**Who and why**
- A rental firm lends robot sets to schools and clubs by the term.
- It needs a small metal tracked robot chassis that drives as delivered and takes the firm's sensors. Users are rough with it, and staff with hand tools look after it.

**Volume and cost**
- 300 a year.
- Works cost of at most €180 each, battery included.

**Size and mass**
- Fits a rental case measuring 240 x 200 x 125 mm inside, at every adjustment.
- At most 1.5 kg, ready to drive, without payload.

**Driving**
- Carries 1 kg of payload.
- At least 0.3 m/s on the level at nominal battery voltage.
- Climbs a 15 degree ramp and turns on the spot, both fully loaded.
- At least 18 mm of ground clearance, for sills and cables.
- Half an hour of driving on a charge.
- Each side reports its travel in steps of 1 mm or finer, for lessons in control.

**Must fit**
- A 12 V system; the firm's chargers serve three-cell lithium packs (9 to 12.6 V).
- Accessories fasten with M3 screws.
- Two headlamps: each needs an 8 mm opening and two M3 screws 10.5 mm apart, on a line 8.6 mm below its centre.
- A camera carried inside, with a lens up to 15 mm across, must see ahead.

**Hard use**
- Dry indoor floors and dry paving, with dust and grit.
- Wiped with disinfectant between hires, without rust or flaking.
- A jammed track must not burn out a drive.
- It should still drive after a 150 mm fall, such as off a step.
- Staff can tighten or replace a track without opening the hull or removing electrics.

The designer's answer:

**What the robot has to push**

I allow 1.32 kg for the robot, so with payload it weighs 2.32 x 9.81 = 22.8 N. The 15 degree ramp takes 22.8 x sin 15 = 5.9 N, or 3 N a track.

Turning on the spot is harder, because the tracks scrub sideways. With the weight resting under wheels 126 mm apart, 149 mm between tracks and a friction of 0.8, the turn needs 0.8 x 22.8 x 0.126 / 2 = 1.15 N m. That is 1.15 / 0.149 = 7.7 N a track. A turn on the ramp therefore asks for about 11 N a track, before losses in the track itself.

**Two motors that don't fit on one axle**

A 25 mm gearmotor with its encoder cap is 61 mm long. Two end to end need 122 mm, and the hull is 99 mm wide inside. Widening the robot to the case's 200 mm gives exactly 122 mm, with nothing left between the caps. So I drive diagonally: the right track from its rear wheel, the left from its front wheel. The battery and drive board fit between the motors. The price is that, driving forward, the left track pulls on its upper run and the right one on its lower.

**Wheel size from the ground up**

Below axle height come half an encoder cap (12.9 mm), a 0.8 mm gap, the 1.2 mm floor and 1.65 mm screw heads. Both discs of a wheel must also have their teeth in line. If the tooth count divides by six, any of the six spacer holes lines them up. With a 7.2 mm track pitch, 24 teeth put the axle 30.1 mm up and leave 13.5 mm of clearance, which is too little. Thirty teeth put it at 36.9 mm and leave 20.3 mm.

Two large wheels a side carry everything. Road wheels and springs would add parts and cost.

**Torque, speed and heat**

The motor is rated at 0.49 N m, and turns at 120 rpm unloaded at 12 V. On a 34.4 mm pitch radius that is 0.49 / 0.0344 = 14 N a track, about 1.3 times the worst need. At the pack's 11.1 V the unloaded wheel turns at 111 rpm, which gives 111 x 0.216 / 60 = 0.40 m/s. At 0.4 A a motor, or about 6 N a track, 0.40 x (1 - 0.4 x 6.7 / 11.1) = 0.30 m/s is left; a level floor should take much less pull.

Each bridge limits its motor to 0.85 A. The winding then takes 0.85² x (12 / 1.8) = 4.8 W, bearable for minutes only. The controller must therefore cut a bridge when its encoder stands still for 0.5 s under power. A resettable fuse on the motor's end backs this up.

The encoder gives 11 pulses a rotor turn through 45:1, which is 216 / 495 = 0.44 mm of track.

**A hull of flat plates**

The plates are bare stainless steel 304: 1.5 mm for the sides, front and windscreen, 1.2 mm for the floor. Aluminium would save perhaps two thirds of a hull that I estimate at 0.57 kg. The mass limit doesn't demand it, and bare stainless takes wiping without a coating that can flake.

One folded blank could form floor and sides, but the axle positions would then depend on bends, and the windscreen and front would still need joining. Laser-cut plates with tabs locate each other and need only TIG tacks. At 300 a year that avoids press tools. Only the floor is bent: its tail folds up, and a tongue of the tail folds forward as a deck for the main switch.

The side plates' noses stand 15 mm ahead of the front plate, so they shield it from a wall. Ten newtons in the middle of a 50 mm strip of floor give (10 x 99 / 4) / (50 x 1.2² / 6) = 21 MPa.

**Drive wheels hung on the gearbox**

Each drive wheel sits on a turned stainless 303 hub on the 4 mm motor shaft. The load acts 22.5 mm outside the gearbox bush. Half the loaded weight and 16 N of track pull combine to 20 N, and scrubbing in a turn adds 0.8 x 11.4 = 9 N sideways at the ground, 37 mm below the shaft. Together they bend it with at most (20 x 22.5 + 9 x 37) / 6.28 = 125 MPa at the bush, and somewhat more where its flat begins. It yields at roughly 400 MPa, or about 100 N on a wheel.

A separate axle in its own bearings would survive falls better. It also needs a housing and a coupling on each side, so I left it out to save cost, but the fall in the brief makes it necessary.

The hub's bore is round, so one set screw on the shaft's flat carries the torque. Its 2 mm tip needs 490 / 1 = 490 N, and tightening to 0.7 N m gives about 1,170 N.

**Idlers that also set the tracks**

Each idler runs on two flanged ball bearings in an aluminium hub, on a hollow stainless post. One M3 screw from outside clamps cone, post and side plate to a brass nut, which the floor keeps from turning. At 0.9 N m it pulls 0.9 / (0.2 x 0.003) = 1,500 N. With a friction of 0.15 the post holds 225 N, against some 30 N from the track.

The slot allows 1 mm inward to close a track and 4 mm outward for wear. Four millimetres take up 8 mm of loop, more than one 7.2 mm link, so a link can come out before the slot ends.

**Track and sprockets**

A one-piece rubber track would grip better, but a torn one is scrap. I buy a chain of 65 nylon links on steel pins, because a mould of our own would weigh heavily on 300 robots a year. The sprockets are drawn to suit: 2 mm stainless discs, laser cut and tumbled so that their edges don't cut the links. Brass spacers hold the two discs 13 mm apart. The link windows flare to 4.5 mm, so a 2 mm tooth finds its way in from 1.25 mm aside.

**Electrics in the tub**

A 1,000 mAh three-cell pack lies on foam under a printed hood. The 6 A switch faces up in the open bed, below the rails. One six-way ribbon serves each motor, and no cable leaves the hull or crosses a turning joint.

**Putting it together and looking after it**

The bare hull is tacked first. Motors, drive board, switch and ribbons follow, then wheels and tracks, and the battery last. To change a track, staff ease the idler screw with a 2.5 mm key, push out one link pin on the lower run, where it passes under the hull, lay on the new track and draw the idler out until the upper run sags 2 mm.

**Check against the brief**

- Case: met. 206 x 177 x 110 mm, and about 210 mm long with the idlers fully out.
- Mass: 1.32 kg by estimate as drawn; to be weighed again with the separate drive axles and stronger idler posts.
- Payload of 1 kg: met on the floor, with 21 MPa against a yield of about 205 MPa. Not shown on the drive shafts: their bending reverses with every turn, so the separate axles must be sized for fatigue too. Wear of the gearbox bushes is to be tested.
- Speed: met, 0.40 m/s unloaded and still 0.30 m/s at about 6 N a track.
- Ramp and turning: the motors have the force, 14 N a track against 11 N before track losses. Those losses and the grip of nylon links on smooth ramps are to be tested, as is how long such a turn can last: it draws some 0.7 A, and the motor's fuse holds 0.5 A.
- Clearance: met, 20.3 mm under the screw heads.
- Half an hour: met. It allows a mean of 2 A, and both motors at their limit plus electronics draw 1.74 A.
- Travel steps: met, 0.44 mm.
- 12 V system and chargers: met, with 12 V motors and a three-cell pack.
- M3 accessories and lamps: met, with 3.2 mm holes and slots and the lamp pattern in the front plate.
- Camera view: met. Each windscreen window is about 40 mm wide and, seen level, 25 x cos 35 - 1.5 x sin 35 = 19.6 mm high.
- Dust and grit: to be tested. The drive has no seals, only shielded idler bearings and encoder caps.
- Wiping: to be tested, above all on the brass spacers and blackened set screws. Blackening hardly stops rust, so those screws must become stainless.
- Jammed track: to be tested, as it relies on firmware still to be written.
- Fall of 150 mm: missed. With payload it brings 2.32 x 9.81 x 0.15 = 3.4 J; on one drive wheel at 100 N that needs 34 mm of give, and there are no springs. An idler's 5 mm journal, bored 3.2 mm, has a section modulus of 10.2 mm³; loaded 9.5 mm out, it yields at roughly 250 MPa, or 10.2 x 250 / 9.5 = 270 N, which still needs 13 mm. Before release, each drive wheel must get its own axle in bearings and each idler a stronger post, sized for a loaded landing on one wheel and within the 0.18 kg still free. The model has neither change yet: its drive wheels still sit on the motor shafts and its idlers on the 5 mm journals. The robot must then drive on after loaded drop tests on every wheel, idlers included.
- Track service: met, from outside with hand tools.
- Volume of 300 a year: served by processes without dedicated forming tools.
- €180: not costed. Flat plates and bought tracks serve it; the separate drive axles and stronger idler posts will add to it, so the works cost must be worked out with them before release.

design.py (build123d, millimetres) builds the pieces and their assembly, and ends with product, the parts list, where each made piece names the folder of its shop programs. Its other words: bodies: what moves as one, the first standing still; joins: how the copies of a body hold; joints: a tree, each at 0 in the pose drawn; couples: gears, screws, belts and cables; rolls: how it runs on the floor; cables: drawn only; order: each copy with the way it comes from, and how far; show: about six seconds of the product at work; along: threaded on before the wire is fixed; carries: the load of its use; yearly: how many are made in a year; spec: the ratings, loads, sizes and flows of such a product; drives: what moves each axis; tools: tool points with their payload. Part 1 of 2:

FILE: design.py
"""Tracked robot chassis: a tabbed and tack-welded stainless hull on two link tracks, driven diagonally.

x points to the robot's left, y to its rear, z up; the origin lies on the ground midway between the axles.
"""
import math

from build123d import *


# ---- track and sprockets
PITCH = 7.2  # pin to pin with the track pulled taut, and tooth to tooth
TEETH = 30
RUN_LINKS = 17  # in the upper run; the lower has one more, which makes 65 in a track
SAG = 2  # of the upper run
TRACK_W = 25
TRACK_X = 74.5  # middle of each track
KNUCKLE_R = 1.4
GROUSER_H = 2.5  # above the pin line
LINK_T = 1.7
LINK_WINDOW_W = 3
WINDOW_FLARE, WINDOW_FLARE_H = 0.75, 1.5  # a side, toward the wheels: it leads in the square teeth from 1.25 aside
LINK_PIN_D = 1.2
LINK_PLAY = 0.15  # of a pin in its eye
LINK_L = PITCH - LINK_PLAY / 2  # eye to pin as moulded: under pull each pin lies against the end of the next eye
HORN_H = 4.6
PITCH_R = PITCH / 2 / math.sin(math.pi / TEETH)
AXLE_Y = (RUN_LINKS + 0.5) * PITCH / 2
AXLE_Z = PITCH_R + GROUSER_H

DISC_D = 71
DISC_T = 2
ROOT_R = PITCH_R - KNUCKLE_R - 0.1
TOOTH_GAP_R = 1.9
FLANK_ANGLE = 30
SPOKES = 6
SPOKE_W = 3.6
RIM_R = 29  # inside of the rim
NAVE_AF = 27
SPOKE_FILLET = 2
SPACER_R = 11  # circle of the six holes; every other one carries a spacer
SPACER_L = 13
SPACER_AF = 4.5
INNER_DISC_X = TRACK_X - SPACER_L / 2 - DISC_T  # face toward the hull
OUTER_DISC_X = TRACK_X + SPACER_L / 2
WHEEL_FACE_X = OUTER_DISC_X + DISC_T

# ---- hull
SHEET = 1.5
FLOOR_T = 1.2
HULL_X = 51  # outside of each side plate
WALL_X = HULL_X - SHEET  # its inside
NOSE_Y, TAIL_Y = -100, 106
BELLY_Z, RAIL_Z, TOP_Z = 22, 79, 110
FLOOR_Z = BELLY_Z + FLOOR_T
RAKE = 35  # of windscreen, nose and tail, from upright
SLOPE = math.tan(math.radians(RAKE))
BROW_Y = -62.5  # top edge of the windscreen
CAB_TOP_Y, CAB_FOOT_Y, RAIL_END_Y = 0.5, 9, 100
CHIN_Z = 37  # below it the nose falls back at 45 degrees
TAB_L = 10
TAB_PLAY = 0.3
M3_HOLE = 3.2  # accessory holes and slots, for M3 screws
M3_CLEAR = 3.4

CAB_WINDOW = [(-55, 104.5), (-19.5, 104.5), (-18.2, 100), (-42.5, 82), (-71, 82), (-73.3, 87), (-65.5, 98.7)]
PORTHOLE_AT, PORTHOLE_D = (-9.5, 91.4), 10.5
SIDE_HOLES = [(-58.2, 106.4), (-10.8, 106.4), (-72.5, 77), (2.3, 77)]
SIDE_SLOTS = [(-65.5, -4.5, 77), (-38.5, -5, 71), (11.5, 99.5, 74)]  # from, to, height
NOSE_SLOT_AT, NOSE_SLOT_L = (-93.5, 46), 22
SLACK_TRAVEL = 1  # of the idler post in its slot, inward from a new track's setting, to close the track
WEAR_TRAVEL = 4  # outward: over half a pitch, so that a link can come out before the slot ends

SCREEN_L = 48
SCREEN_TABS = [10, 30]  # middles, down the slope
SCREEN_WINDOW = [(6.2, -3), (40.5, -3), (43.5, -6), (43.5, -25), (40.5, -28), (12.2, -28), (3.2, -19.5), (3.2, -6)]
SCREEN_SLOTS, SCREEN_SLOT_L = [37.5, 43.5], 41

FRONT_Y = -85  # face of the front plate
FRONT_TOP_Z = 69.5
FRONT_TABS = [37, FRONT_TOP_Z - TAB_L / 2]
GRILLE_SLOTS, GRILLE_SLOT_L = [58.2, 64.2], 55
LAMP_X, LAMP_Z, LAMP_D = 38.8, 61.3, 8
LAMP_SCREW_Z, LAMP_SCREW_SPAN = 52.7, 10.5

FLOOR_FRONT_TABS = [(-34.5, TAB_L), (0, 2 * TAB_L), (34.5, TAB_L)]  # middle, length
FLOOR_SIDE_TABS = [-70, -25, 20, 65]
FOLD_Y = 78  # where the undersides of floor and tail meet
FOLD_R = 1.5
FOLD_ANGLE = 90 - RAKE
FOLD_SETBACK = (FOLD_R + FLOOR_T) * math.tan(math.radians(FOLD_ANGLE / 2))
TAIL_L = 46
TAIL_TAB = 32  # middle, up the slope
TAIL_SLOTS, TAIL_SLOT_X, TAIL_SLOT_L = [32, 39], -18, 40
DECK_W, DECK_L = 32, 30  # a tongue of the tail, folded forward and level, carries the main switch inside the tub
DECK_FOLD = 33  # where its bend starts, up the slope
DECK_ANGLE = 180 - FOLD_ANGLE
RELIEF_W = 2  # on each side of the tongue
DRAIN_D = 4
DRAINS = [(x, y) for x in (-41, 41) for y in (-78, 68)]

# ---- gearmotor, 25 mm face: two M3 holes 17 apart, boss 7, D shaft 4
GEARBOX_D, GEARBOX_L = 25, 21
CAN_D, CAN_L = 24.4, 30.8
MOTOR_L = GEARBOX_L + CAN_L
MOTOR_SCREW_SPAN, MOTOR_THREAD_L = 17, 4.5
BOSS_D, BOSS_H = 7, 2.5
SHAFT_D, SHAFT_L, SHAFT_FLAT, FLAT_L = 4, 12, 3.5, 8
ROTOR_SHAFT_D = 2
TAIL_BOSS_D = 6.4
TERMINAL_SPAN = 19
INSULATOR_D, INSULATOR_H = 3.6, 0.8  # round each terminal; they keep the sensor board off the metal end cap
GEAR_RATIO = 45
MOTOR_RPM, MOTOR_NM = 120, 0.49
MAGNET_D, MAGNET_T, MAGNET_GAP = 15, 2.5, 2
CAP_WALL, CAP_SKIRT, CAP_ROOM, CAP_GRIP = 0.7, 5, 8.5, 0.04  # encoder cap: on the can, beyond the can, and how tight

# ---- drive hub
HUB_D = 10
COLLAR_D, COLLAR_L = 12, 10  # takes the set screw
HUB_X = HULL_X + 1.5  # its inner end
HUB_L = OUTER_DISC_X - HUB_X  # to the shoulder
HUB_BORE_L = WALL_X + SHAFT_L - HUB_X  # the shaft's end stops on its flat bottom, which sets the wheel in line
SET_SCREW_AT = 5  # from the inner end
SPIGOT_D, SPIGOT_AF, SPIGOT_L = 8, 6, 1.5  # double D, ends short of the cone's land
CUT_FIT = 0.3  # play of the hub in the discs' cut holes
M3_TAP_L, M3_DRILL_L, M3_CORE = 9, 11, 2.5  # for the centre screws
EDGE = 0.3  # lead-in chamfers
DRILL_POINT = 140

# ---- idler, on two flanged bearings F685ZZ
BEARING_BORE, BEARING_D, BEARING_W = 5, 11, 5
FLANGE_D, FLANGE_T = 12.5, 1
INNER_RING_D = 6.9
SEAT_D = BEARING_D - 0.01  # a light press: each bearing goes into the hub up to its flange
IDLER_HUB_D, IDLER_SPIGOT_D, IDLER_FIT = 15, 13, 0.2  # its body lies between the discs, a spigot in each with this play
IDLER_HUB_L = SPACER_L + 2 * DISC_T
JOURNAL_D = BEARING_BORE - 0.01
LAND_D, LAND_L = 6.8, 0.5  # touches an inner ring only
POST_D = 12
STACK_L = IDLER_HUB_L + 2 * FLANGE_T  # over both bearings
STACK_X = (TRACK_X - STACK_L / 2, TRACK_X + STACK_L / 2)
POST_L = STACK_X[0] - HULL_X  # from the side plate to the first bearing
END_PLAY = 0.2  # the cone seats on the journal's end, so the post screw never loads the balls
JOURNAL_L = STACK_L + END_PLAY
PILOT_D, PILOT_L = 6, SHEET - 0.2
POST_MOUTH_L = 16  # drilled wider from the wall end, so that the screw meets no ledge
POST_SCREW_L = 40  # from outside, through cone, post and slot
NUT_W, NUT_T, NUT_TOP = 10, 4, 5  # the post nut reaches down to the floor, which keeps it from turning
NUT_FOOT = AXLE_Z - FLOOR_Z - 0.3

# ---- blue cone under each wheel's middle screw
CONE_D, CONE_TOP_D, CONE_H = 11, 7, 3.5
CONE_RIM = 0.5
CONE_BORE, CONE_FLOOR = 5.7, 1
CONE_LAND_D, CONE_LAND_L = 6, 0.3  # on its back: keeps an idler by the inner ring only, and enters a drive disc's hole

PCB_T = 1.6
SENSOR_BOARD_D, SENSOR_EAR_L, SENSOR_EAR_W = 24, 21, 16
SENSOR_PILOT_D, TERMINAL_HOLE = 6.6, 2.3
SENSOR_SOCKET_X = 16.5
BOARD_L, BOARD_W, BOARD_Y = 86, 36, -19
BOARD_HOLES = [(x, y) for x in (-39, 39) for y in (-14, 14)]
STANDOFF_L, STANDOFF_AF = 8, 5.5
PH = dict(ways=6, pitch=2, hole=0.75, size=(13.9, 4.5, 6), mated=8)  # JST PH
VH = dict(ways=2, pitch=3.96, hole=1.7, size=(7.9, 8.5, 9.4), mated=16.5)  # JST VH
MOTOR_SOCKETS = [(-29, 0, 90), (29, 0, 270)]  # right, left: x, y and turn on the drive board
POWER_SOCKETS = [(-9, 12.5, 180), (11, 12.5, 180)]  # battery, switch
PACK_L, PACK_W, PACK_H, PACK_R, PACK_Y = 70, 35, 18, 2, 20.5
PACK_LEAD_Y, PACK_LEAD_SPAN = -11, 4  # where its two leads leave the right end
PAD_T, PAD_SQUEEZE = 3, 1  # soft foam, which presses the pack up against its cover
PACK_Z = FLOOR_Z + PAD_T - PAD_SQUEEZE
COVER_POST_L, COVER_POST_X = 20, 42
COVER_T, COVER_WALL, COVER_PLAY, COVER_SKIRT = 2, 1.6, 0.5, 19
COVER_EAR_W, COVER_WINDOW = 10, (50, 20)
LEAD_NOTCH_W, LEAD_NOTCH_H = 9, 14
SWITCH_X, SWITCH_AT = 26, 17  # on the deck, forward of its bend
SWITCH_CUT = (19.2, 13)  # cut-out of a 21 x 15 rocker switch
SWITCH_DEPTH, SWITCH_TAB_L, SWITCH_TABS, SWITCH_TILT = 12.5, 7.5, (0, 7), 10
TAB_SLEEVE = (2.6, 5.6)  # heat-shrink over each soldered tab

UP = (Align.CENTER, Align.CENTER, Align.MIN)
DOWN = (Align.CENTER, Align.CENTER, Align.MAX)
SIN_RAKE, COS_RAKE = math.sin(math.radians(RAKE)), math.cos(math.radians(RAKE))


def corners(sketch, *points):
    """The corners of a sketch that lie nearest to these points."""
    return [sketch.vertices().sort_by_distance((*p, 0))[0] for p in points]


def pin_row(kind):
    return [((k - (kind["ways"] - 1) / 2) * kind["pitch"], 0) for k in range(kind["ways"])]


# ================================================================ hull

def side_plate(motor_y):
    """Lies flat, with the robot's y along x and its z along y."""
    nose_top = (NOSE_Y, TOP_Z - (BROW_Y - NOSE_Y) / SLOPE)
    chin = (NOSE_Y, CHIN_Z)
    tail_top = (TAIL_Y, RAIL_Z - (TAIL_Y - RAIL_END_Y) / SLOPE)
    heel = (FOLD_Y + 5, BELLY_Z)
    tail_foot = (TAIL_Y, BELLY_Z + (TAIL_Y - heel[0]) / SLOPE)
    with BuildPart() as side:
        with BuildSketch() as outline:
            Polygon((NOSE_Y + CHIN_Z - BELLY_Z, BELLY_Z), heel, tail_foot, tail_top, (RAIL_END_Y, RAIL_Z), (CAB_FOOT_Y, RAIL_Z),
                    (CAB_TOP_Y, TOP_Z), (BROW_Y, TOP_Z), nose_top, chin, align=None)
            fillet(corners(outline, nose_top, (CAB_FOOT_Y, RAIL_Z), (RAIL_END_Y, RAIL_Z), tail_top, tail_foot, heel), 5)
            fillet(corners(outline, chin), 10)
            fillet(corners(outline, (CAB_TOP_Y, TOP_Z)), 1)
            with BuildSketch(mode=Mode.SUBTRACT) as window:
                Polygon(*CAB_WINDOW[::-1], align=None)
                fillet(corners(window, CAB_WINDOW[0], CAB_WINDOW[3], CAB_WINDOW[6]), 5)
            with Locations(PORTHOLE_AT):
                Circle(PORTHOLE_D / 2, mode=Mode.SUBTRACT)
            with Locations(*SIDE_HOLES):
                Circle(M3_HOLE / 2, mode=Mode.SUBTRACT)
            for start, end, z in SIDE_SLOTS:
                with Locations(((start + end) / 2, z)):
                    SlotOverall(end - start, M3_HOLE, mode=Mode.SUBTRACT)
            with Locations(NOSE_SLOT_AT):
                SlotOverall(NOSE_SLOT_L, M3_HOLE, rotation=90, mode=Mode.SUBTRACT)
            # notches and slots for the tabs of windscreen, floor, front plate and tail
            with Locations(*[(BROW_Y - s * SIN_RAKE, TOP_Z - s * COS_RAKE) for s in SCREEN_TABS]):
                Rectangle(2 * SHEET, TAB_L + TAB_PLAY, rotation=-RAKE, mode=Mode.SUBTRACT)
            with Locations(*[(y, BELLY_Z) for y in FLOOR_SIDE_TABS]):
                Rectangle(TAB_L + TAB_PLAY, 2 * FLOOR_T, mode=Mode.SUBTRACT)
            with Locations(*[(FRONT_Y + SHEET / 2, z) for z in FRONT_TABS]):
                Rectangle(SHEET + TAB_PLAY, TAB_L + TAB_PLAY, mode=Mode.SUBTRACT)
            with Locations(Location((FOLD_Y, BELLY_Z), -RAKE) * Pos(-FLOOR_T / 2, TAIL_TAB)):
                Rectangle(FLOOR_T + 2 * TAB_PLAY, TAB_L + 2 * TAB_PLAY, mode=Mode.SUBTRACT)  # twice the play: the tail is folded
            # 25 mm gearmotor face at one axle, the idler's tension slot at the other
            with Locations((motor_y, AXLE_Z)):
                Circle((BOSS_D + 0.3) / 2, mode=Mode.SUBTRACT)
                with GridLocations(MOTOR_SCREW_SPAN, 0, 2, 1):
                    Circle(M3_CLEAR / 2, mode=Mode.SUBTRACT)
            with Locations((-motor_y - math.copysign(WEAR_TRAVEL - SLACK_TRAVEL, motor_y) / 2, AXLE_Z)):
                SlotCenterToCenter(SLACK_TRAVEL + WEAR_TRAVEL, PILOT_D + TAB_PLAY, mode=Mode.SUBTRACT)
        extrude(amount=SHEET)
    return side.part


def make_right_side():
    return side_plate(AXLE_Y)


def make_left_side():
    return side_plate(-AXLE_Y)


def make_windscreen():
    """Its top edge lies on y = 0, its outer face on top."""
    with BuildPart() as screen:
        with BuildSketch():
            with Locations((0, -SCREEN_L / 2)):
                Rectangle(2 * WALL_X, SCREEN_L)
            with Locations(*[(0, -s) for s in SCREEN_TABS]):
                Rectangle(2 * HULL_X, TAB_L)
            with BuildSketch(mode=Mode.SUBTRACT) as windows:
                Polygon(*SCREEN_WINDOW[::-1], align=None)
                fillet(corners(windows, *SCREEN_WINDOW[5:7]), 4)
                fillet(corners(windows, *SCREEN_WINDOW[:5], SCREEN_WINDOW[7]), 1)
                mirror(about=Plane.YZ)
            with Locations(*[(0, -s) for s in SCREEN_SLOTS]):
                SlotOverall(SCREEN_SLOT_L, M3_HOLE, mode=Mode.SUBTRACT)
        extrude(amount=SHEET)
    return screen.part


def make_front_plate():
    """Lies flat, with the robot's z along y."""
    with BuildPart() as plate:
        with BuildSketch():
            with Locations((0, (BELLY_Z + FRONT_TOP_Z) / 2)):
                Rectangle(2 * WALL_X, FRONT_TOP_Z - BELLY_Z)
            with Locations(*[(0, z) for z in FRONT_TABS]):
                Rectangle(2 * HULL_X, TAB_L)
            for x, length in FLOOR_FRONT_TABS:
                with Locations((x, BELLY_Z)):
                    Rectangle(length + TAB_PLAY, 2 * FLOOR_T, mode=Mode.SUBTRACT)
            with Locations(*[(0, z) for z in GRILLE_SLOTS]):
                SlotOverall(GRILLE_SLOT_L, M3_HOLE, mode=Mode.SUBTRACT)
            with Locations((-LAMP_X, LAMP_Z), (LAMP_X, LAMP_Z)):
                Circle(LAMP_D / 2, mode=Mode.SUBTRACT)
            with Locations((-LAMP_X, LAMP_SCREW_Z), (LAMP_X, LAMP_SCREW_Z)):
                with GridLocations(LAMP_SCREW_SPAN, 0, 2, 1):
                    Circle(M3_HOLE / 2, mode=Mode.SUBTRACT)
        extrude(amount=SHEET)
    return plate.part


def floor_pan():
    """The flat of the floor as far as its fold."""
    start, end = FRONT_Y + SHEET, FOLD_Y - FOLD_SETBACK
    with BuildSketch() as pan:
        with Locations((0, (start + end) / 2)):
            Rectangle(2 * WALL_X, end - start)
        with Locations(*[(0, y) for y in FLOOR_SIDE_TABS]):
            Rectangle(2 * HULL_X, TAB_L)
        for x, length in FLOOR_FRONT_TABS:
            with Locations((x, start)):
                Rectangle(length, 2 * SHEET)
        with Locations(*DRAINS):
            Circle(DRAIN_D / 2, mode=Mode.SUBTRACT)
        with Locations((0, BOARD_Y)):
            with Locations(*BOARD_HOLES):
                Circle(M3_CLEAR / 2, mode=Mode.SUBTRACT)
        with Locations((-COVER_POST_X, PACK_Y), (COVER_POST_X, PACK_Y)):  # for the battery cover's standoffs
            Circle(M3_CLEAR / 2, mode=Mode.SUBTRACT)
    return pan.sketch


def floor_tail():
    """The flat of the tail, with y measured up its slope."""
    with BuildSketch() as tail:
        with Locations((0, (FOLD_SETBACK + TAIL_L) / 2)):
            Rectangle(2 * WALL_X, TAIL_L - FOLD_SETBACK)
        with Locations((0, TAIL_TAB)):
            Rectangle(2 * HULL_X, TAB_L)
        with Locations(*[(TAIL_SLOT_X, s) for s in TAIL_SLOTS]):
            SlotOverall(TAIL_SLOT_L, M3_HOLE, mode=Mode.SUBTRACT)
        with Locations((SWITCH_X, TAIL_L)):  # where the deck is folded out, with a relief on each side
            Rectangle(DECK_W, 2 * (TAIL_L - DECK_FOLD), mode=Mode.SUBTRACT)
            with GridLocations(DECK_W + RELIEF_W, 0, 2, 1):
                SlotCenterToCenter(2 * (TAIL_L - DECK_FOLD + FLOOR_T), RELIEF_W, rotation=90, mode=Mode.SUBTRACT)
    return tail.sketch


def floor_deck():
    """The flat of the switch deck, with y measured from the end of its bend."""
    with BuildSketch() as deck:
        with Locations((SWITCH_X, DECK_L / 2)):
            Rectangle(DECK_W, DECK_L)
        fillet(deck.vertices().group_by(Axis.Y)[-1], 3)
        with Locations((SWITCH_X, SWITCH_AT)):
            Rectangle(*SWITCH_CUT, mode=Mode.SUBTRACT)
    return deck.sketch


TAIL_PLANE = Plane(Pos(0, FOLD_Y, 0) * Rot(FOLD_ANGLE, 0, 0))
DECK_BEND = TAIL_PLANE.location * Pos(0, DECK_FOLD, FOLD_R + FLOOR_T)
DECK_PLANE = Plane(DECK_BEND * Rot(DECK_ANGLE, 0, 0) * Pos(0, 0, -FOLD_R - FLOOR_T))


def make_floor():
    with BuildPart() as floor:
        extrude(floor_pan(), amount=FLOOR_T)
        extrude(TAIL_PLANE * floor_tail(), amount=FLOOR_T)
        extrude(DECK_PLANE * floor_deck(), amount=FLOOR_T)
        with BuildSketch(Plane.XZ.offset(FOLD_SETBACK - FOLD_Y)):
            with Locations((0, FLOOR_T / 2)):
                Rectangle(2 * WALL_X, FLOOR_T)
        revolve(axis=Axis((0, FOLD_Y - FOLD_SETBACK, FOLD_R + FLOOR_T), (1, 0, 0)), revolution_arc=FOLD_ANGLE)
        with BuildSketch(Plane(DECK_BEND * Rot(90, 0, 0))):
            with Locations((SWITCH_X, -FOLD_R - FLOOR_T / 2)):
                Rectangle(DECK_W, FLOOR_T)
        revolve(axis=Axis(DECK_BEND.position, (1, 0, 0)), revolution_arc=DECK_ANGLE)
    return floor.part


# ================================================================ wheels

def sprocket_face():
    """Teeth, spokes and spacer holes, which all discs share. A tooth and a spoke lie on +x."""
    flank = math.radians(FLANK_ANGLE)
    foot = (-TOOTH_GAP_R * math.sin(flank), TOOTH_GAP_R * math.cos(flank))
    mouth = (foot[0] + 3 * math.cos(flank), foot[1] + 3 * math.sin(flank))
    with BuildSketch() as windows:
        Circle(RIM_R)
        RegularPolygon(NAVE_AF / 2, SPOKES, major_radius=False, mode=Mode.SUBTRACT)
        with PolarLocations(RIM_R / 2, SPOKES):
            Rectangle(2 * RIM_R, SPOKE_W, mode=Mode.SUBTRACT)
        fillet(windows.vertices(), SPOKE_FILLET)
    with BuildSketch() as face:
        Circle(DISC_D / 2)
        with PolarLocations(ROOT_R + TOOTH_GAP_R, TEETH, start_angle=180 / TEETH):
            Circle(TOOTH_GAP_R, mode=Mode.SUBTRACT)
            Polygon((foot[0], -foot[1]), (mouth[0], -mouth[1]), mouth, foot, align=None, mode=Mode.SUBTRACT)
        add(windows.sketch, mode=Mode.SUBTRACT)
        with PolarLocations(SPACER_R, SPOKES):
            Circle(M3_HOLE / 2, mode=Mode.SUBTRACT)
    return face.sketch


def make_idler_disc():
    with BuildPart() as disc:
        extrude(sprocket_face(), amount=DISC_T)
        Hole((IDLER_SPIGOT_D + IDLER_FIT) / 2)
    return disc.part


def make_inner_drive_disc():
    with BuildPart() as disc:
        extrude(sprocket_face(), amount=DISC_T)
        Hole((HUB_D + CUT_FIT) / 2)
    return disc.part


def make_outer_drive_disc():
    with BuildPart() as disc:
        extrude(sprocket_face(), amount=DISC_T)
        with BuildSketch():  # double D, takes the hub's torque
            Circle((SPIGOT_D + CUT_FIT) / 2)
            Rectangle(SPIGOT_AF + CUT_FIT, HUB_D, mode=Mode.INTERSECT)
        extrude(amount=DISC_T, mode=Mode.SUBTRACT)
    return disc.part


def drilled(d, depth, thread_d=0, thread_l=0):
    """A blind hole from z = 0 down, with its drill point; a thread is drawn at its major diameter."""
    with BuildPart() as hole:
        with BuildSketch(Plane.XZ):
            Polygon((0, 0), (0, -depth - d / 2 / math.tan(math.radians(DRILL_POINT / 2))), (d / 2, -depth), (d / 2, 0), align=None)
        revolve(axis=Axis.Z)
        if thread_d:
            Cylinder(thread_d / 2, thread_l, align=DOWN)
    return hole.part


def hub_profile():
    """Radius and z, from the motor's end to the spigot's."""
    c, r, s, top = COLLAR_D / 2, HUB_D / 2, SPIGOT_D / 2, HUB_L + SPIGOT_L
    return [(c - EDGE, 0), (c, EDGE), (c, COLLAR_L - EDGE), (c - EDGE, COLLAR_L), (r, COLLAR_L),
            (r, HUB_L - EDGE), (r - EDGE, HUB_L), (s, HUB_L), (s, top - EDGE), (s - EDGE, top)]


def make_drive_hub():
    top = HUB_L + SPIGOT_L
    centre_thread = drilled(M3_CORE, M3_DRILL_L, 3, M3_TAP_L)
    with BuildPart() as hub:
        with BuildSketch(Plane.XZ):
            Polygon((0, 0), *hub_profile(), (0, top), align=None)
        revolve(axis=Axis.Z)
        with Locations((0, 0, HUB_L)):
            with GridLocations(SPIGOT_AF + HUB_D, 0, 2, 1):
                Box(HUB_D, HUB_D, SPIGOT_L, align=UP, mode=Mode.SUBTRACT)
        Cylinder(SHAFT_D / 2, HUB_BORE_L, align=UP, mode=Mode.SUBTRACT)  # 4 H8, for the gearmotor's D shaft
        Cone(SHAFT_D / 2 + EDGE, SHAFT_D / 2, EDGE, align=UP, mode=Mode.SUBTRACT)
        with Locations((0, 0, top)):
            add(centre_thread, mode=Mode.SUBTRACT)
        with Locations(Location((0, 0, SET_SCREW_AT), (0, 90, 0))):
            Cylinder(3 / 2, COLLAR_D, align=UP, mode=Mode.SUBTRACT)  # M3 set screw
    return hub.part


def post_profile():
    """Radius and z; z = 0 is the face that bears on the side plate."""
    p, r, land, j = PILOT_D / 2, POST_D / 2, LAND_D / 2, JOURNAL_D / 2
    body, top = POST_L - LAND_L, POST_L + JOURNAL_L
    return [(p - EDGE, -PILOT_L), (p, EDGE - PILOT_L), (p, 0), (r - EDGE, 0), (r, EDGE), (r, body - EDGE), (r - EDGE, body),
            (land, body), (land, POST_L), (j, POST_L), (j, top - EDGE), (j - EDGE, top)]


def make_idler_post():
    top, bore, mouth = POST_L + JOURNAL_L, M3_HOLE / 2, drilled(M3_CLEAR, POST_MOUTH_L)
    with BuildPart() as post:
        with BuildSketch(Plane.XZ):
            Polygon((bore, -PILOT_L), *post_profile(), (bore, top), align=None)
        revolve(axis=Axis.Z)
        with Locations(Location((0, 0, -PILOT_L), (180, 0, 0))):
            add(mouth, mode=Mode.SUBTRACT)
    return post.part


def make_post_nut():
    """A length of flat bar: z = 0 bears on the side plate, and its foot points to -x."""
    with BuildPart() as nut:
        with Locations(((NUT_TOP - NUT_FOOT) / 2, 0, 0)):
            Box(NUT_TOP + NUT_FOOT, NUT_W, NUT_T, align=DOWN)
        CounterSinkHole(3 / 2, 3 / 2 + EDGE, counter_sink_angle=90)  # M3
    return nut.part


def idler_hub_profile():
    """Radius and z, from one end to the other."""
    s, r = IDLER_SPIGOT_D / 2, IDLER_HUB_D / 2
    half = [(s - EDGE, 0), (s, EDGE), (s, DISC_T), (r - EDGE, DISC_T), (r, DISC_T + EDGE)]
    return half + [(x, IDLER_HUB_L - z) for x, z in half[::-1]]


def make_idler_hub():
    seat = SEAT_D / 2  # one reamed bore for both F685ZZ bearings
    with BuildPart() as hub:
        with BuildSketch(Plane.XZ):
            Polygon((seat + EDGE, 0), *idler_hub_profile(), (seat + EDGE, IDLER_HUB_L), (seat, IDLER_HUB_L - EDGE), (seat, EDGE), align=None)
        revolve(axis=Axis.Z)
    return hub.part


def cone_profile():
    return [(CONE_D / 2, 0), (CONE_D / 2, CONE_RIM), (CONE_TOP_D / 2, CONE_H)]


def make_hub_cone():
    with BuildPart() as cone:
        with BuildSketch(Plane.XZ):
            Polygon((0, 0), *cone_profile(), (0, CONE_H), align=None)
        revolve(axis=Axis.Z)
        Cylinder(CONE_LAND_D / 2, CONE_LAND_L, align=DOWN)
        with Locations((0, 0, CONE_H)):
            CounterBoreHole(M3_HOLE / 2, CONE_BORE / 2, CONE_H - CONE_FLOOR)  # for an ISO 4762 M3 head
    return cone.part


# ================================================================ tracks

def track_link():
    """One link with its pin. Its eye lies along x at y = 0, its own pin at y = LINK_L; +z is the tread."""
    edge, gap = TRACK_W / 2, KNUCKLE_R + 0.2
    row = (SPACER_L + DISC_T) / 2
    throat, mouth = LINK_WINDOW_W / 2, LINK_WINDOW_W / 2 + WINDOW_FLARE
    front_knuckles = [(0, 1.5), (5.1, 9.6), (11.3, edge)]  # spans across; the teeth push on the middle one
    rear_knuckles = [(1.7, 4.9), (9.8, 11.1)]
    with BuildPart() as link:
        with BuildSketch(Plane.XY.offset(-LINK_T / 2)):  # plate, narrowing to pass between the next link's outer knuckles
            Polygon((0, gap), (edge, gap), (rear_knuckles[1][1], LINK_L - gap), (0, LINK_L - gap), align=None)
        extrude(amount=LINK_T)
        with BuildSketch():  # cheek, rib beside the window, and half of the chevron
            Polygon((10.9, gap), (edge, gap), (rear_knuckles[1][1], LINK_L - gap), (9.8, LINK_L - gap), align=None)
            with Locations((4.8, LINK_L / 2)):
                Rectangle(0.8, LINK_L - 2 * gap)
            Polygon((1.4, gap), (2.2, gap), (0.8, LINK_L - gap), (0, LINK_L - gap), align=None)
        extrude(amount=KNUCKLE_R - 0.1)
        for y, way, spans in ((0, 1, front_knuckles), (LINK_L, -1, rear_knuckles)):
            for start, end in spans:
                with BuildSketch(Plane.YZ.offset(start)):
                    with Locations((y, 0)):
                        Circle(KNUCKLE_R)
                    with Locations((y + way, 0)):
                        Rectangle(2, LINK_T)
                extrude(amount=end - start)
        with BuildSketch(Plane.YZ):  # grouser
            Polygon((-0.7, 1), (0.8, 0), (1.9, 0), (1.9, 1), (1.3, GROUSER_H), (-0.2, GROUSER_H), align=None)
        extrude(amount=edge)
        with BuildSketch(Plane.XZ):  # its notch and its sloping end
            Polygon((3, GROUSER_H), (3.6, GROUSER_H - 0.35), (4.6, GROUSER_H - 0.35), (5.2, GROUSER_H), align=None)
            Polygon((edge - 1.5, GROUSER_H), (edge, GROUSER_H - 0.8), (edge, GROUSER_H), align=None)
        extrude(amount=2, both=True, mode=Mode.SUBTRACT)
        for start, end in rear_knuckles:  # room for the knuckles of the link ahead
            with BuildSketch(Plane.YZ.offset(start - 0.2)):
                Circle(gap)
            extrude(amount=end - start + 0.4, mode=Mode.SUBTRACT)
        with BuildSketch(Plane.XZ.offset(-KNUCKLE_R)):  # tooth window, flared on the wheels' side
            with Locations((row, 0)):
                Rectangle(LINK_WINDOW_W, 2 * GROUSER_H)
            Polygon((row - mouth, -LINK_T / 2), (row + mouth, -LINK_T / 2), (row + throat, WINDOW_FLARE_H - LINK_T / 2),
                    (row - throat, WINDOW_FLARE_H - LINK_T / 2), align=None)
        extrude(amount=-LINK_L, mode=Mode.SUBTRACT)
        with BuildSketch(Plane.YZ):  # guide horn
            Polygon((gap + 0.2, 0), (LINK_L / 2 - 0.9, -HORN_H), (LINK_L / 2 + 0.9, -HORN_H), (LINK_L - gap - 0.2, 0), align=None)
        extrude(amount=0.9)
        mirror(about=Plane.YZ)
        Cylinder((LINK_PIN_D + LINK_PLAY) / 2, TRACK_W, rotation=(0, 90, 0), mode=Mode.SUBTRACT)
        with Locations((0, LINK_L, 0)):
            Cylinder(LINK_PIN_D / 2, TRACK_W - 0.4, rotation=(0, 90, 0))
    return link.part


def make_track():
    """A bought chain of moulded links on steel pins, drawn pulled taut round its two sprockets, their axes on z = 0."""
    step = 2 * math.pi / TEETH
    drop = PITCH_R * (1 - math.cos(step / 2))  # the rear sprocket stands half a tooth on, with its pins beside the top
    run = [k / RUN_LINKS for k in range(RUN_LINKS)]
    pins = [(t * RUN_LINKS * PITCH - AXLE_Y, PITCH_R - t * drop - 4 * SAG * t * (1 - t)) for t in run]
    pins += [(AXLE_Y + PITCH_R * math.sin((k - 0.5) * step), PITCH_R * math.cos((k - 0.5) * step)) for k in range(TEETH // 2 + 2)]
    pins += [(k * PITCH - AXLE_Y, -PITCH_R) for k in range(RUN_LINKS - 1, 0, -1)]
    pins += [(-AXLE_Y - PITCH_R * math.sin(k * step), -PITCH_R * math.cos(k * step)) for k in range(TEETH // 2)]
    link = track_link().solid()
    return Compound([Location((0, y, z), (math.degrees(math.atan2(z2 - z, y2 - y)), 0, 0)) * Pos(0, PITCH - LINK_L, 0) * link
                     for (y, z), (y2, z2) in zip(pins, pins[1:] + pins[:1])])


# ================================================================ gearmotor and sensor

OUTPUT_DEPTH = GEARBOX_L - 3  # how far the output shaft reaches into the gearbox
ARMATURE_D, ARMATURE_L = 16, 20


def make_gearmotor_case():
    """Its face lies on z = 0 and the shaft points to +z."""
    with BuildPart() as case:
        Cylinder(GEARBOX_D / 2, GEARBOX_L, align=DOWN)
        chamfer(case.edges().filter_by(GeomType.CIRCLE), EDGE)
        with Locations((0, 0, -GEARBOX_L)):
            Cylinder(CAN_D / 2, CAN_L, align=DOWN)
        fillet(case.edges().sort_by(Axis.Z)[0], 0.8)
        Cylinder(BOSS_D / 2, BOSS_H, align=UP)
        with Locations((0, 0, -MOTOR_L)):
            Cylinder(TAIL_BOSS_D / 2, PCB_T, align=DOWN)
            with GridLocations(0, TERMINAL_SPAN, 1, 2):
                Cylinder(INSULATOR_D / 2, INSULATOR_H, align=DOWN)
                Box(2, 0.5, INSULATOR_H + PCB_T + 1, align=DOWN)
        with Locations((0, 0, BOSS_H)):  # output bush
            Hole(SHAFT_D / 2 + 0.01, BOSS_H + OUTPUT_DEPTH + 0.1)
        with Locations((0, 0, -OUTPUT_DEPTH)):  # rotor bushes
            Cylinder(ROTOR_SHAFT_D / 2 + 0.02, MOTOR_L, align=DOWN, mode=Mode.SUBTRACT)
        with Locations((0, 0, -GEARBOX_L - CAN_L / 2)):
            Cylinder(ARMATURE_D / 2 + 0.3, ARMATURE_L + 0.4, mode=Mode.SUBTRACT)
        with Locations((0, 0, -OUTPUT_DEPTH + 2)):  # room of the last gear
            Cylinder(6.3, 2.2, mode=Mode.SUBTRACT)
        with GridLocations(MOTOR_SCREW_SPAN, 0, 2, 1):
            Cylinder(3 / 2, MOTOR_THREAD_L, align=DOWN, mode=Mode.SUBTRACT)
    return case.part


def make_gearmotor_output():
    with BuildPart() as shaft:
        with Locations((0, 0, SHAFT_L)):
            Cylinder(SHAFT_D / 2 - 0.01, SHAFT_L + OUTPUT_DEPTH, align=DOWN)
        chamfer(shaft.edges().sort_by(Axis.Z)[-1], EDGE)
        with Locations((SHAFT_FLAT, 0, SHAFT_L)):
            Box(SHAFT_D, SHAFT_D, FLAT_L, align=DOWN, mode=Mode.SUBTRACT)
        with Locations((0, 0, -OUTPUT_DEPTH + 2)):  # last gear
            Cylinder(6, 2)
    return shaft.part


def make_gearmotor_rotor():
    start, end = OUTPUT_DEPTH + 0.1, MOTOR_L + INSULATOR_H + PCB_T + MAGNET_GAP + MAGNET_T + 0.5
    with BuildPart() as rotor:
        with Locations((0, 0, -start)):
            Cylinder(ROTOR_SHAFT_D / 2, end - start, align=DOWN)
        chamfer(rotor.edges().sort_by(Axis.Z)[0], 0.2)
        with Locations((0, 0, -GEARBOX_L - CAN_L / 2)):
            Cylinder(ARMATURE_D / 2, ARMATURE_L)
    return rotor.part


def make_encoder_magnet():
    with BuildPart() as magnet:
        Cylinder(MAGNET_D / 2, MAGNET_T, align=UP)
        Hole(ROTOR_SHAFT_D / 2 - 0.01)
        chamfer(magnet.edges().filter_by(GeomType.CIRCLE), 0.2)
    return magnet.part


def make_sensor_board():
    with BuildPart() as board:
        with BuildSketch() as outline:
            Circle(SENSOR_BOARD_D / 2)
            Rectangle(SENSOR_EAR_L, SENSOR_EAR_W, align=(Align.MIN, Align.CENTER))
            fillet(outline.vertices().filter_by_position(Axis.X, 1, SENSOR_EAR_L), 1)
        extrude(amount=PCB_T)
        Hole(SENSOR_PILOT_D / 2)
        with GridLocations(0, TERMINAL_SPAN, 1, 2):
            Hole(TERMINAL_HOLE / 2)
        with Locations(SENSOR_SOCKET):
            with Locations(*pin_row(PH)):
                Hole(PH["hole"] / 2)
    return board.part


def make_encoder_cap():
    """The can's end lies on z = 0; the sensor board's ear leaves by a slot toward +x."""
    with BuildPart() as cap:
        with Locations((0, 0, -CAP_SKIRT)):
            Cylinder(CAN_D / 2 + CAP_WALL, CAP_SKIRT + CAP_ROOM + CAP_WALL, align=UP)
            fillet(cap.edges().sort_by(Axis.Z)[-1], 1)
            Cylinder((CAN_D - CAP_GRIP) / 2, CAP_SKIRT + CAP_ROOM, align=UP, mode=Mode.SUBTRACT)
            Cone(CAN_D / 2 + EDGE, CAN_D / 2 - EDGE, 2 * EDGE, align=UP, mode=Mode.SUBTRACT)
        with Locations((CAN_D / 2, 0, INSULATOR_H + PCB_T + 1)):
            Box(CAN_D, SENSOR_EAR_W + 0.4, 2 * CAP_SKIRT, align=DOWN, mode=Mode.SUBTRACT)
    return cap.part


# ================================================================ drive board, battery, switch

def on_board(x, y, turn):
    return Location((x, y, PCB_T), (0, 0, turn))


SENSOR_SOCKET = on_board(SENSOR_SOCKET_X, 0, 90)


def make_drive_board():
    with BuildPart() as board:
        with BuildSketch():
            RectangleRounded(BOARD_L, BOARD_W, 2)
        extrude(amount=PCB_T)
        with Locations(*BOARD_HOLES):
            Hole(M3_HOLE / 2)
        for kind, places in ((PH, MOTOR_SOCKETS), (VH, POWER_SOCKETS)):
            with Locations(*[on_board(*p) for p in places]):
                with Locations(*pin_row(kind)):
                    Hole(kind["hole"] / 2)
    return board.part


SOCKET_WALL, SOCKET_FLOOR, KEY_W, PLUG_GRIP = 0.6, 1.5, 3, 0.04


def socket(kind):
    length, width, height = kind["size"]
    with BuildPart() as header:
        Box(length, width, height, align=UP)
        with Locations((0, 0, SOCKET_FLOOR)):
            Box(length - 2 * SOCKET_WALL, width - 2 * SOCKET_WALL, height, align=UP, mode=Mode.SUBTRACT)
            with Locations((0, width / 2, 0)):  # key slot
                Box(KEY_W, 2 * SOCKET_WALL, height, align=UP, mode=Mode.SUBTRACT)
        with Locations(*pin_row(kind)):
            Cylinder(kind["hole"] / 2 - 0.05, PCB_T + 1.5, align=DOWN)
    return header.part


def plug(kind):
    length, width, height = kind["size"]
    with BuildPart() as housing:
        with Locations((0, 0, SOCKET_FLOOR)):
            Box(length - 2 * SOCKET_WALL + PLUG_GRIP, width - 2 * SOCKET_WALL + PLUG_GRIP, height - SOCKET_FLOOR, align=UP)
            with Locations((0, width / 2 - SOCKET_WALL, 0)):  # key
                Box(KEY_W - 0.2, 2 * SOCKET_WALL, height - SOCKET_FLOOR, align=UP)
        chamfer(housing.faces().sort_by(Axis.Z)[0].edges(), 0.25)
        with Locations((0, 0, height)):
            Box(length, width, kind["mated"] - height, align=UP)
    return housing.part


def make_motor_socket():
    return socket(PH)


def make_motor_plug():
    return plug(PH)


def make_power_socket():
    return socket(VH)


def make_power_plug():
    return plug(VH)


def make_battery():
    with BuildPart() as pack:
        Box(PACK_L, PACK_W, PACK_H, align=UP)
        fillet(pack.edges(), PACK_R)
    return pack.part


def make_battery_pad():
    with BuildPart() as pad:
        with BuildSketch():
            RectangleRounded(PACK_L, PACK_W, PACK_R)
        extrude(amount=PAD_T)
    return pad.part


def make_battery_cover():
    """A hood that boxes the pack in on five sides. z = 0 lies on the pack and on both standoffs"""
    length, width = PACK_L + 2 * COVER_PLAY, PACK_W + 2 * COVER_PLAY
    with BuildPart() as cover:
        with BuildSketch() as outline:
            RectangleRounded(length + 2 * COVER_WALL, width + 2 * COVER_WALL, COVER_PLAY + COVER_WALL)
        extrude(amount=-COVER_SKIRT)
        with BuildSketch():
            RectangleRounded(length, width, COVER_PLAY)
        extrude(amount=-COVER_SKIRT, mode=Mode.SUBTRACT)
        chamfer(cover.faces().sort_by(Axis.Z)[0].inner_wires()[0].edges(), 0.6)
        with BuildSketch():  # top, with an ear at each end and a window that lets the pack cool
            add(outline.sketch)
            SlotCenterToCenter(2 * COVER_POST_X, COVER_EAR_W)
            RectangleRounded(*COVER_WINDOW, 5, mode=Mode.SUBTRACT)
        extrude(amount=COVER_T)
        chamfer(cover.faces().sort_by(Axis.Z)[-1].edges(), EDGE)
        with GridLocations(2 * COVER_POST_X, 0, 2, 1):
            Hole(M3_CLEAR / 2)
        with BuildSketch(Plane.YZ):  # notch for the leads
            with Locations((PACK_LEAD_Y, -COVER_SKIRT)):
                RectangleRounded(LEAD_NOTCH_W, 2 * LEAD_NOTCH_H, 2)
        extrude(amount=-COVER_POST_X, mode=Mode.SUBTRACT)
    return cover.part


def make_switch_housing():
    """Its rim bears on z = 0."""
    length, width = SWITCH_CUT
    with BuildPart() as housing:
        Box(21, 15, 2, align=UP)
        fillet(housing.edges().filter_by(Axis.Z), 1)
        chamfer(housing.faces().sort_by(Axis.Z)[-1].edges(), 0.5)
        Box(length - 0.3, width - 0.3, SWITCH_DEPTH, align=DOWN)
        with BuildSketch(Plane.XZ):  # snap wedges, which catch under the deck
            end = length / 2 - 0.2
            Polygon((end, 0.3 - FLOOR_T), (end, -8), (end + 0.75, -FLOOR_T - 0.9), align=None)
            mirror(about=Plane.YZ)
        extrude(amount=3, both=True)
        with Locations((0, 0, -4.6)):  # well for the rocker
            Box(length - 2.3, width - 1.7, 10, align=UP, mode=Mode.SUBTRACT)
        with Locations(Location((0, 0, 1), (90, 0, 0))):
            Cylinder(0.65, width - 0.8, mode=Mode.SUBTRACT)
        with Locations(*[(x, 0, -SWITCH_DEPTH) for x in SWITCH_TABS]):
            Box(*TAB_SLEEVE, SWITCH_TAB_L, align=DOWN)
    return housing.part


def make_switch_rocker():
    """Level, with its pivot on the y axis."""
    length, width = SWITCH_CUT
    r, crown = length / 2 - 1.3, 1.3
    rise = crown + r * math.tan(math.radians(SWITCH_TILT))
    with BuildPart() as rocker:
        with BuildSketch(Plane.XZ):
            Circle(r)
            Polygon((0, crown), (-r, rise), (-r, -2), (r, -2), (r, rise), align=None, mode=Mode.INTERSECT)
        extrude(amount=width / 2 - 1, both=True)
        Cylinder(0.6, width - 0.9, rotation=(90, 0, 0))
    return rocker.part


# ================================================================ standard parts

def key_socket(across, depth, top):
    with BuildPart() as hexagon:
        with BuildSketch(Plane.XY.offset(top)):
            RegularPolygon(across / 2, 6, major_radius=False)
        extrude(amount=-depth)
    return hexagon.part


def cap_screw(d, length, head_d, key):
    """ISO 4762"""
    recess = key_socket(key, 0.55 * d, d)
    with BuildPart() as screw:
        Cylinder(head_d / 2, d, align=UP)
        Cylinder(d / 2, length, align=DOWN)
        rims = screw.edges().filter_by(GeomType.CIRCLE).sort_by(Axis.Z)
        chamfer([rims[0], rims[-1]], 0.1 * d)
        add(recess, mode=Mode.SUBTRACT)
    return screw.part


def make_spacer_screw():
    return cap_screw(3, 6, 5.5, 2.5)


def make_centre_screw():
    return cap_screw(3, 8, 5.5, 2.5)


def make_post_screw():
    return cap_screw(3, POST_SCREW_L, 5.5, 2.5)


def button_head_screw(length):
    """ISO 7380 M3"""
    recess = key_socket(2, 1.1, 1.65)
    with BuildPart() as screw:
        with BuildSketch(Plane.XZ):
            with BuildLine():
                Polyline((1.3, 1.65), (0, 1.65), (0, -length), (1.15, -length), (1.5, 0.35 - length), (1.5, 0), (2.85, 0), (2.85, 0.25))
                RadiusArc((2.85, 0.25), (1.3, 1.65), -3)
            make_face()
        revolve(axis=Axis.Z)
        add(recess, mode=Mode.SUBTRACT)
    return screw.part


def make_button_screw():
    return button_head_screw(5)


def make_cover_screw():
    return button_head_screw(6)


SET_SCREW_L = 4


def make_set_screw():
    """ISO 4026 M3"""
    recess = key_socket(1.5, 1.5, 0)
    with BuildPart() as screw:
        Cylinder(3 / 2, SET_SCREW_L, align=DOWN)
        chamfer(screw.edges().sort_by(Axis.Z)[0], 0.35)
        add(recess, mode=Mode.SUBTRACT)
    return screw.part


def hexagon_standoff(across, length):
    with BuildPart() as standoff:
        Cylinder(0.59 * across, length, align=UP)
        chamfer(standoff.edges().filter_by(GeomType.CIRCLE), 0.08 * across)
        with BuildSketch():
            RegularPolygon(across / 2, 6, major_radius=False, rotation=30)
        extrude(amount=length, mode=Mode.INTERSECT)
        Hole(3 / 2)
    return standoff.part


def make_disc_spacer():
    return hexagon_standoff(SPACER_AF, SPACER_L)


def make_board_standoff():
    return hexagon_standoff(STANDOFF_AF, STANDOFF_L)


def make_cover_standoff():
    return hexagon_standoff(STANDOFF_AF, COVER_POST_L)


def make_bearing_inner_ring():
    with BuildPart() as inner:
        Cylinder(INNER_RING_D / 2, BEARING_W, align=UP)
        Hole(BEARING_BORE / 2)
    return inner.part


def make_bearing_outer_ring():
    """With balls and shields; the flange's outer face lies on z = 0."""
    with BuildPart() as outer:
        Cylinder(BEARING_D / 2, BEARING_W, align=UP)
        chamfer(outer.edges().sort_by(Axis.Z)[-1], EDGE)
        Cylinder(FLANGE_D / 2, FLANGE_T, align=UP)
        Hole(INNER_RING_D / 2 + 0.05)
        with Locations((0, 0, 0), (0, 0, BEARING_W)):  # the shields lie below the faces
            Cylinder(BEARING_D / 2 - 0.8, 0.4, mode=Mode.SUBTRACT)
    return outer.part


# ================================================================ places

def axle(side, y, angle):
    """On an axle in the robot's middle plane: z points outward, x lies angle above rearward."""
    a = math.radians(angle)
    return Plane((0, y, AXLE_Z), x_dir=(0, math.cos(a), math.sin(a)), z_dir=(side, 0, 0)).location


def out(distance):
    return Pos(0, 0, distance)

FLIP = Rot(180, 0, 0)
RIGHT, LEFT = -1, 1
DRIVES = [axle(RIGHT, AXLE_Y, 18), axle(LEFT, -AXLE_Y, 180)]
IDLERS = [axle(RIGHT, -AXLE_Y, 96), axle(LEFT, AXLE_Y, 42)]
MOTORS = [axle(RIGHT, AXLE_Y, 180) * out(WALL_X), axle(LEFT, -AXLE_Y, 0) * out(WALL_X)]
SENSORS = [motor * out(-MOTOR_L - INSULATOR_H) * FLIP for motor in MOTORS]
SPACERS = [wheel * Rot(0, 0, a) * Pos(SPACER_R, 0, 0) for wheel in DRIVES + IDLERS for a in (0, 120, 240)]
BEARINGS = [wheel * seat for wheel in IDLERS for seat in (out(STACK_X[0]), out(STACK_X[1]) * FLIP)]
DRIVE_CONES = [wheel * out(WHEEL_FACE_X) for wheel in DRIVES]
IDLER_CONES = [wheel * out(STACK_X[0] + JOURNAL_L + CONE_LAND_L) for wheel in IDLERS]
POST_NUTS = [axle(side, side * AXLE_Y, 90) * out(WALL_X) for side in (RIGHT, LEFT)]
SET_SCREWS = [wheel * Location((SHAFT_FLAT - SHAFT_D / 2 + SET_SCREW_L, 0, HUB_X + SET_SCREW_AT), (0, 90, 0)) for wheel in DRIVES]
BOARD = Pos(0, BOARD_Y, FLOOR_Z + STANDOFF_L)
STANDOFFS = [Pos(x, BOARD_Y + y, FLOOR_Z) for x, y in BOARD_HOLES]
COVER_POSTS = [Pos(x, PACK_Y, FLOOR_Z) for x in (-COVER_POST_X, COVER_POST_X)]
MOTOR_PORTS = [sensor * SENSOR_SOCKET for sensor in SENSORS] + [BOARD * on_board(*p) for p in MOTOR_SOCKETS]
POWER_PORTS = [BOARD * on_board(*p) for p in POWER_SOCKETS]
SWITCH = out(BELLY_Z) * DECK_PLANE.location * Pos(SWITCH_X, SWITCH_AT, 0) * FLIP
PIVOT = SWITCH * out(1)

if __name__ == "__main__":
    idler_disc, inner_disc, outer_disc = make_idler_disc(), make_inner_drive_disc(), make_outer_drive_disc()
    spacer, spacer_screw, button_screw = make_disc_spacer(), make_spacer_screw(), make_button_screw()
    track = make_track()
    assembly = Compound(children=[
        out(BELLY_Z) * make_floor(),  # Floor-1
        Plane.YZ.offset(-HULL_X).location * make_right_side(),  # Right side-1
        Plane.YZ.offset(WALL_X).location * make_left_side(),  # Left side-1
        Plane.XZ.offset(-FRONT_Y - SHEET).location * make_front_plate(),  # Front plate-1
        Location((0, BROW_Y, TOP_Z), (90 - RAKE, 0, 0)) * out(-SHEET) * make_windscreen(),  # Windscreen-1
        *[p * make_gearmotor_case() for p in MOTORS],  # Gearmotor case
        *[p * out(WALL_X) * make_gearmotor_output() for p in DRIVES],  # Gearmotor output
        *[p * make_gearmotor_rotor() for p in MOTORS],  # Gearmotor rotor
        *[p * Pos(x * MOTOR_SCREW_SPAN / 2, 0, SHEET) * button_screw for p in MOTORS for x in (-1, 1)],  # Motor screw
        *[p * make_sensor_board() for p in SENSORS],  # Sensor board
        *[p * out(PCB_T + MAGNET_GAP) * make_encoder_magnet() for p in SENSORS],  # Encoder magnet
        *[p * out(-INSULATOR_H) * make_encoder_cap() for p in SENSORS],  # Encoder cap
        *[p * out(HUB_X) * make_drive_hub() for p in DRIVES],  # Drive hub
        *[p * make_set_screw() for p in SET_SCREWS],  # Set screw
        *[p * out(INNER_DISC_X) * inner_disc for p in DRIVES],  # Inner drive disc
        *[p * out(OUTER_DISC_X) * outer_disc for p in DRIVES],  # Outer drive disc
        *[p * out(HULL_X) * make_idler_post() for p in IDLERS],  # Idler post
        *[p * make_post_nut() for p in POST_NUTS],  # Post nut
        *[p * out(CONE_FLOOR) * make_post_screw() for p in IDLER_CONES],  # Post screw
        *[p * out(INNER_DISC_X) * make_idler_hub() for p in IDLERS],  # Idler hub
        *[p * out(x) * idler_disc for p in IDLERS for x in (INNER_DISC_X, OUTER_DISC_X)],  # Idler disc
        *[p * make_bearing_inner_ring() for p in BEARINGS],  # Bearing inner ring
        *[p * make_bearing_outer_ring() for p in BEARINGS],  # Bearing outer ring
        *[p * out(INNER_DISC_X + DISC_T) * spacer for p in SPACERS],  # Disc spacer
        *[p * seat * spacer_screw for seat in (out(INNER_DISC_X) * FLIP, out(WHEEL_FACE_X)) for p in SPACERS],  # Spacer screw
        *[p * make_hub_cone() for p in DRIVE_CONES + IDLER_CONES],  # Hub cone
        *[p * out(CONE_FLOOR) * make_centre_screw() for p in DRIVE_CONES],  # Centre screw
        *[Pos(side * TRACK_X, 0, AXLE_Z) * track for side in (RIGHT, LEFT)],  # Track
        *[p * make_board_standoff() for p in STANDOFFS],  # Board standoff
        *[p * seat * button_screw for seat in (out(-FLOOR_T) * FLIP, out(STANDOFF_L + PCB_T)) for p in STANDOFFS],  # Board screw
        BOARD * make_drive_board(),  # Drive board-1
        *[p * make_motor_socket() for p in MOTOR_PORTS],  # Motor socket
        *[p * make_motor_plug() for p in MOTOR_PORTS],  # Motor plug
        *[p * make_power_socket() for p in POWER_PORTS],  # Power socket
        *[p * make_power_plug() for p in POWER_PORTS],  # Power plug
        Pos(0, PACK_Y, FLOOR_Z) * make_battery_pad(),  # Battery pad-1
        Pos(0, PACK_Y, PACK_Z) * make_battery(),  # Battery-1
        *[p * make_cover_standoff() for p in COVER_POSTS],  # Cover standoff
        Pos(0, PACK_Y, FLOOR_Z + COVER_POST_L) * make_battery_cover(),  # Battery cover-1
        *[p * seat * make_cover_screw() for seat in (out(-FLOOR_T) * FLIP, out(COVER_POST_L + COVER_T)) for p in COVER_POSTS],  # Cover screw
        SWITCH * make_switch_housing(),  # Main switch housing-1
        PIVOT * Rot(0, -SWITCH_TILT, 0) * make_switch_rocker(),  # Main switch rocker-1
    ])


# ================================================================ product

def copies(name, *numbers):
    return [f"{name}-{n}" for n in numbers]


def point(place, x=0, y=0, z=0):
    return list((place * Pos(x, y, z)).position)


def way(place, x=0, y=0, z=0):
    return list((place * Pos(x, y, z)).position - place.position)


def thread(d, pitch, start, end):
    return {"male": False, "d": d, "pitch": pitch, "from": start, "to": end}


def standoff_threads(length):
    return [thread(3, 0.5, [0, 0, z], [0, 0, length / 2]) for z in (0, length)]


def put(names, direction, travel):
    return {"put": names, "from": direction, "travel": travel}


def spacer_set(wheel):
    """Spacers, inner screws and outer screws of a wheel: 1 and 2 are the drive wheels, 3 and 4 the idlers."""
    numbers = range(3 * wheel - 2, 3 * wheel + 1)
    return copies("Disc spacer", *numbers), copies("Spacer screw", *numbers), copies("Spacer screw", *[n + len(SPACERS) for n in numbers])


def bearing(n):
    return [f"Bearing inner ring-{n}", f"Bearing outer ring-{n}"]


SIDES = [(1, "right", RIGHT), (2, "left", LEFT)]
bodies = {"hull": ["Floor-1"], "rocker": ["Main switch rocker-1"]}
joins = [[plate, side, "weld"] for plate in ("Floor-1", "Front plate-1", "Windscreen-1") for side in ("Right side-1", "Left side-1")]  # TIG tacks on the tabs
joins += [["Floor-1", "Front plate-1", "weld"], ["Main switch housing-1", "Floor-1", "snap"], ["Battery pad-1", "Floor-1", "glue"]]
joints = [{"name": "main switch", "type": "hinge", "on": "hull", "moves": "rocker", "at": point(PIVOT), "axis": way(PIVOT, y=1),
           "range": [0, 2 * SWITCH_TILT], "holds_by": ["Main switch housing-1", "Main switch rocker-1"]}]
couples, drives, rolling = [], [], []
motor_steps, wheel_steps = [], []

for n, name, side in SIDES:
    outward, inward = [side, 0, 0], [-side, 0, 0]
    first, second = 2 * n - 1, 2 * n  # the idler's inner and outer disc and bearing
    drive_spacers, drive_inner, drive_outer = spacer_set(n)
    idler_spacers, idler_inner, idler_outer = spacer_set(n + 2)
    case, output, rotor = f"Gearmotor case-{n}", f"Gearmotor output-{n}", f"Gearmotor rotor-{n}"
    sensor, magnet, cap, hub = f"Sensor board-{n}", f"Encoder magnet-{n}", f"Encoder cap-{n}", f"Idler hub-{n}"

    bodies[f"{name} drive wheel"] = [f"{piece}-{n}" for piece in ("Drive hub", "Gearmotor output", "Set screw", "Inner drive disc", "Outer drive disc",
                                                                  "Hub cone", "Centre screw")] + drive_spacers + drive_inner + drive_outer
    bodies[f"{name} idler wheel"] = [hub] + copies("Idler disc", first, second) + copies("Bearing outer ring", first, second) + idler_spacers + idler_inner + idler_outer
    bodies[f"{name} rotor"] = [rotor, magnet]
    joins += [[f"Bearing outer ring-{k}", hub, "press"] for k in (first, second)]
    joins += [[magnet, rotor, "press"], [cap, case, "press"], [sensor, case, "solder"], [f"Motor socket-{n}", sensor, "solder"],
              [f"Motor socket-{n + 2}", "Drive board-1", "solder"], [f"Power socket-{n}", "Drive board-1", "solder"]]
    # plugs hold by their contact springs, the power plugs by a latch too, and all pull off by hand
    joins += [[f"Motor plug-{k}", f"Motor socket-{k}", "press"] for k in (n, n + 2)]
    joins += [[f"Power plug-{n}", f"Power socket-{n}", "press"]]
    for joint, body, at in ((f"{name} drive", f"{name} drive wheel", point(DRIVES[n - 1], z=TRACK_X)),
                            (f"{name} idler", f"{name} idler wheel", point(IDLERS[n - 1], z=TRACK_X)),
                            (f"{name} rotor", f"{name} rotor", point(MOTORS[n - 1], z=-MOTOR_L / 2))):
        joints.append({"name": joint, "type": "hinge", "on": "hull", "moves": body, "at": at, "axis": [1, 0, 0]})
    for row in ([f"Idler disc-{first}", f"Inner drive disc-{n}"], [f"Idler disc-{second}", f"Outer drive disc-{n}"]):  # the track runs on both rows of teeth
        couples.append({"follows": f"{name} idler", "drive": f"{name} drive", "between": row, "belt": f"Track-{n}"})
    couples.append({"follows": f"{name} rotor", "drive": f"{name} drive", "ratio": GEAR_RATIO, "between": [rotor, output], "unit": True})
    # the maker gives one torque, and the current limit holds the peak to it; the speed is that at 12 V, and falls to 111 rpm at the pack's 11.1 V
    drives.append({"joint": f"{name} drive", "by": [case, output], "rated": MOTOR_NM, "peak": MOTOR_NM, "speed": MOTOR_RPM * 6, "brake": False})
    # the wheels roll on the track's lower run, and only its grousers touch the ground
    rolling += [[f"{name} drive", f"Outer drive disc-{n}"], [f"{name} idler", f"Idler disc-{second}"]]

    motor_steps += [
        {"group": f"{name} motor", "steps": [{"put": [sensor]}, put([f"Motor socket-{n}"], inward, 10), put([case, output, rotor], outward, 15),
                                             put([magnet], inward, 10), put([cap], inward, 20)]},
        {"put": [f"@{name} motor"], "path": [[-side * 15, 0, 0], [0, side * 30, 0], [0, 0, 90]]},
        put(copies("Motor screw", first, second), outward, 10)]
    wheel_steps += [
        put([f"Drive hub-{n}"], outward, 15), put([f"Set screw-{n}"], way(SET_SCREWS[n - 1], z=1), 8),
        {"group": f"{name} drive wheel", "steps": [{"put": [f"Inner drive disc-{n}"]}, put(drive_spacers, outward, 10), put(drive_inner, inward, 10),
                                                   put([f"Outer drive disc-{n}"], outward, 10), put(drive_outer, outward, 10)]},
        put([f"@{name} drive wheel"], outward, 30), put([f"Hub cone-{n}"], outward, 10), put([f"Centre screw-{n}"], outward, 12),
        {"group": f"{name} idler wheel", "steps": [{"put": [hub]}, put(bearing(first), inward, 10), put(bearing(second), outward, 10),
                                                   put([f"Idler disc-{first}"], inward, 10), put(idler_spacers, outward, 20), put(idler_inner, inward, 10),
                                                   put([f"Idler disc-{second}"], outward, 10), put(idler_outer, outward, 10)]},
        # post, wheel and cone are stacked on the bench, and the long screw keeps them in line on their way to the nut
        {"group": f"{name} idler axle", "steps": [{"put": [f"Idler post-{n}"]}, put([f"@{name} idler wheel"], outward, 30),
                                                  put([f"Hub cone-{n + 2}"], outward, 10), put([f"Post screw-{n}"], outward, 45)]},
        {"put": [f"Post nut-{n}"], "path": [[0, -side * 15, 0], [0, 0, 90]]}, put([f"@{name} idler axle"], outward, 15),
        # laid on open and closed by its last pin; the post is drawn out until the upper run sags by SAG, and its screw is tightened from outside
        {"put": [f"Track-{n}"], "in_place": "wound"}]

ABOVE, BELOW = [0, 0, 1], [0, 0, -1]
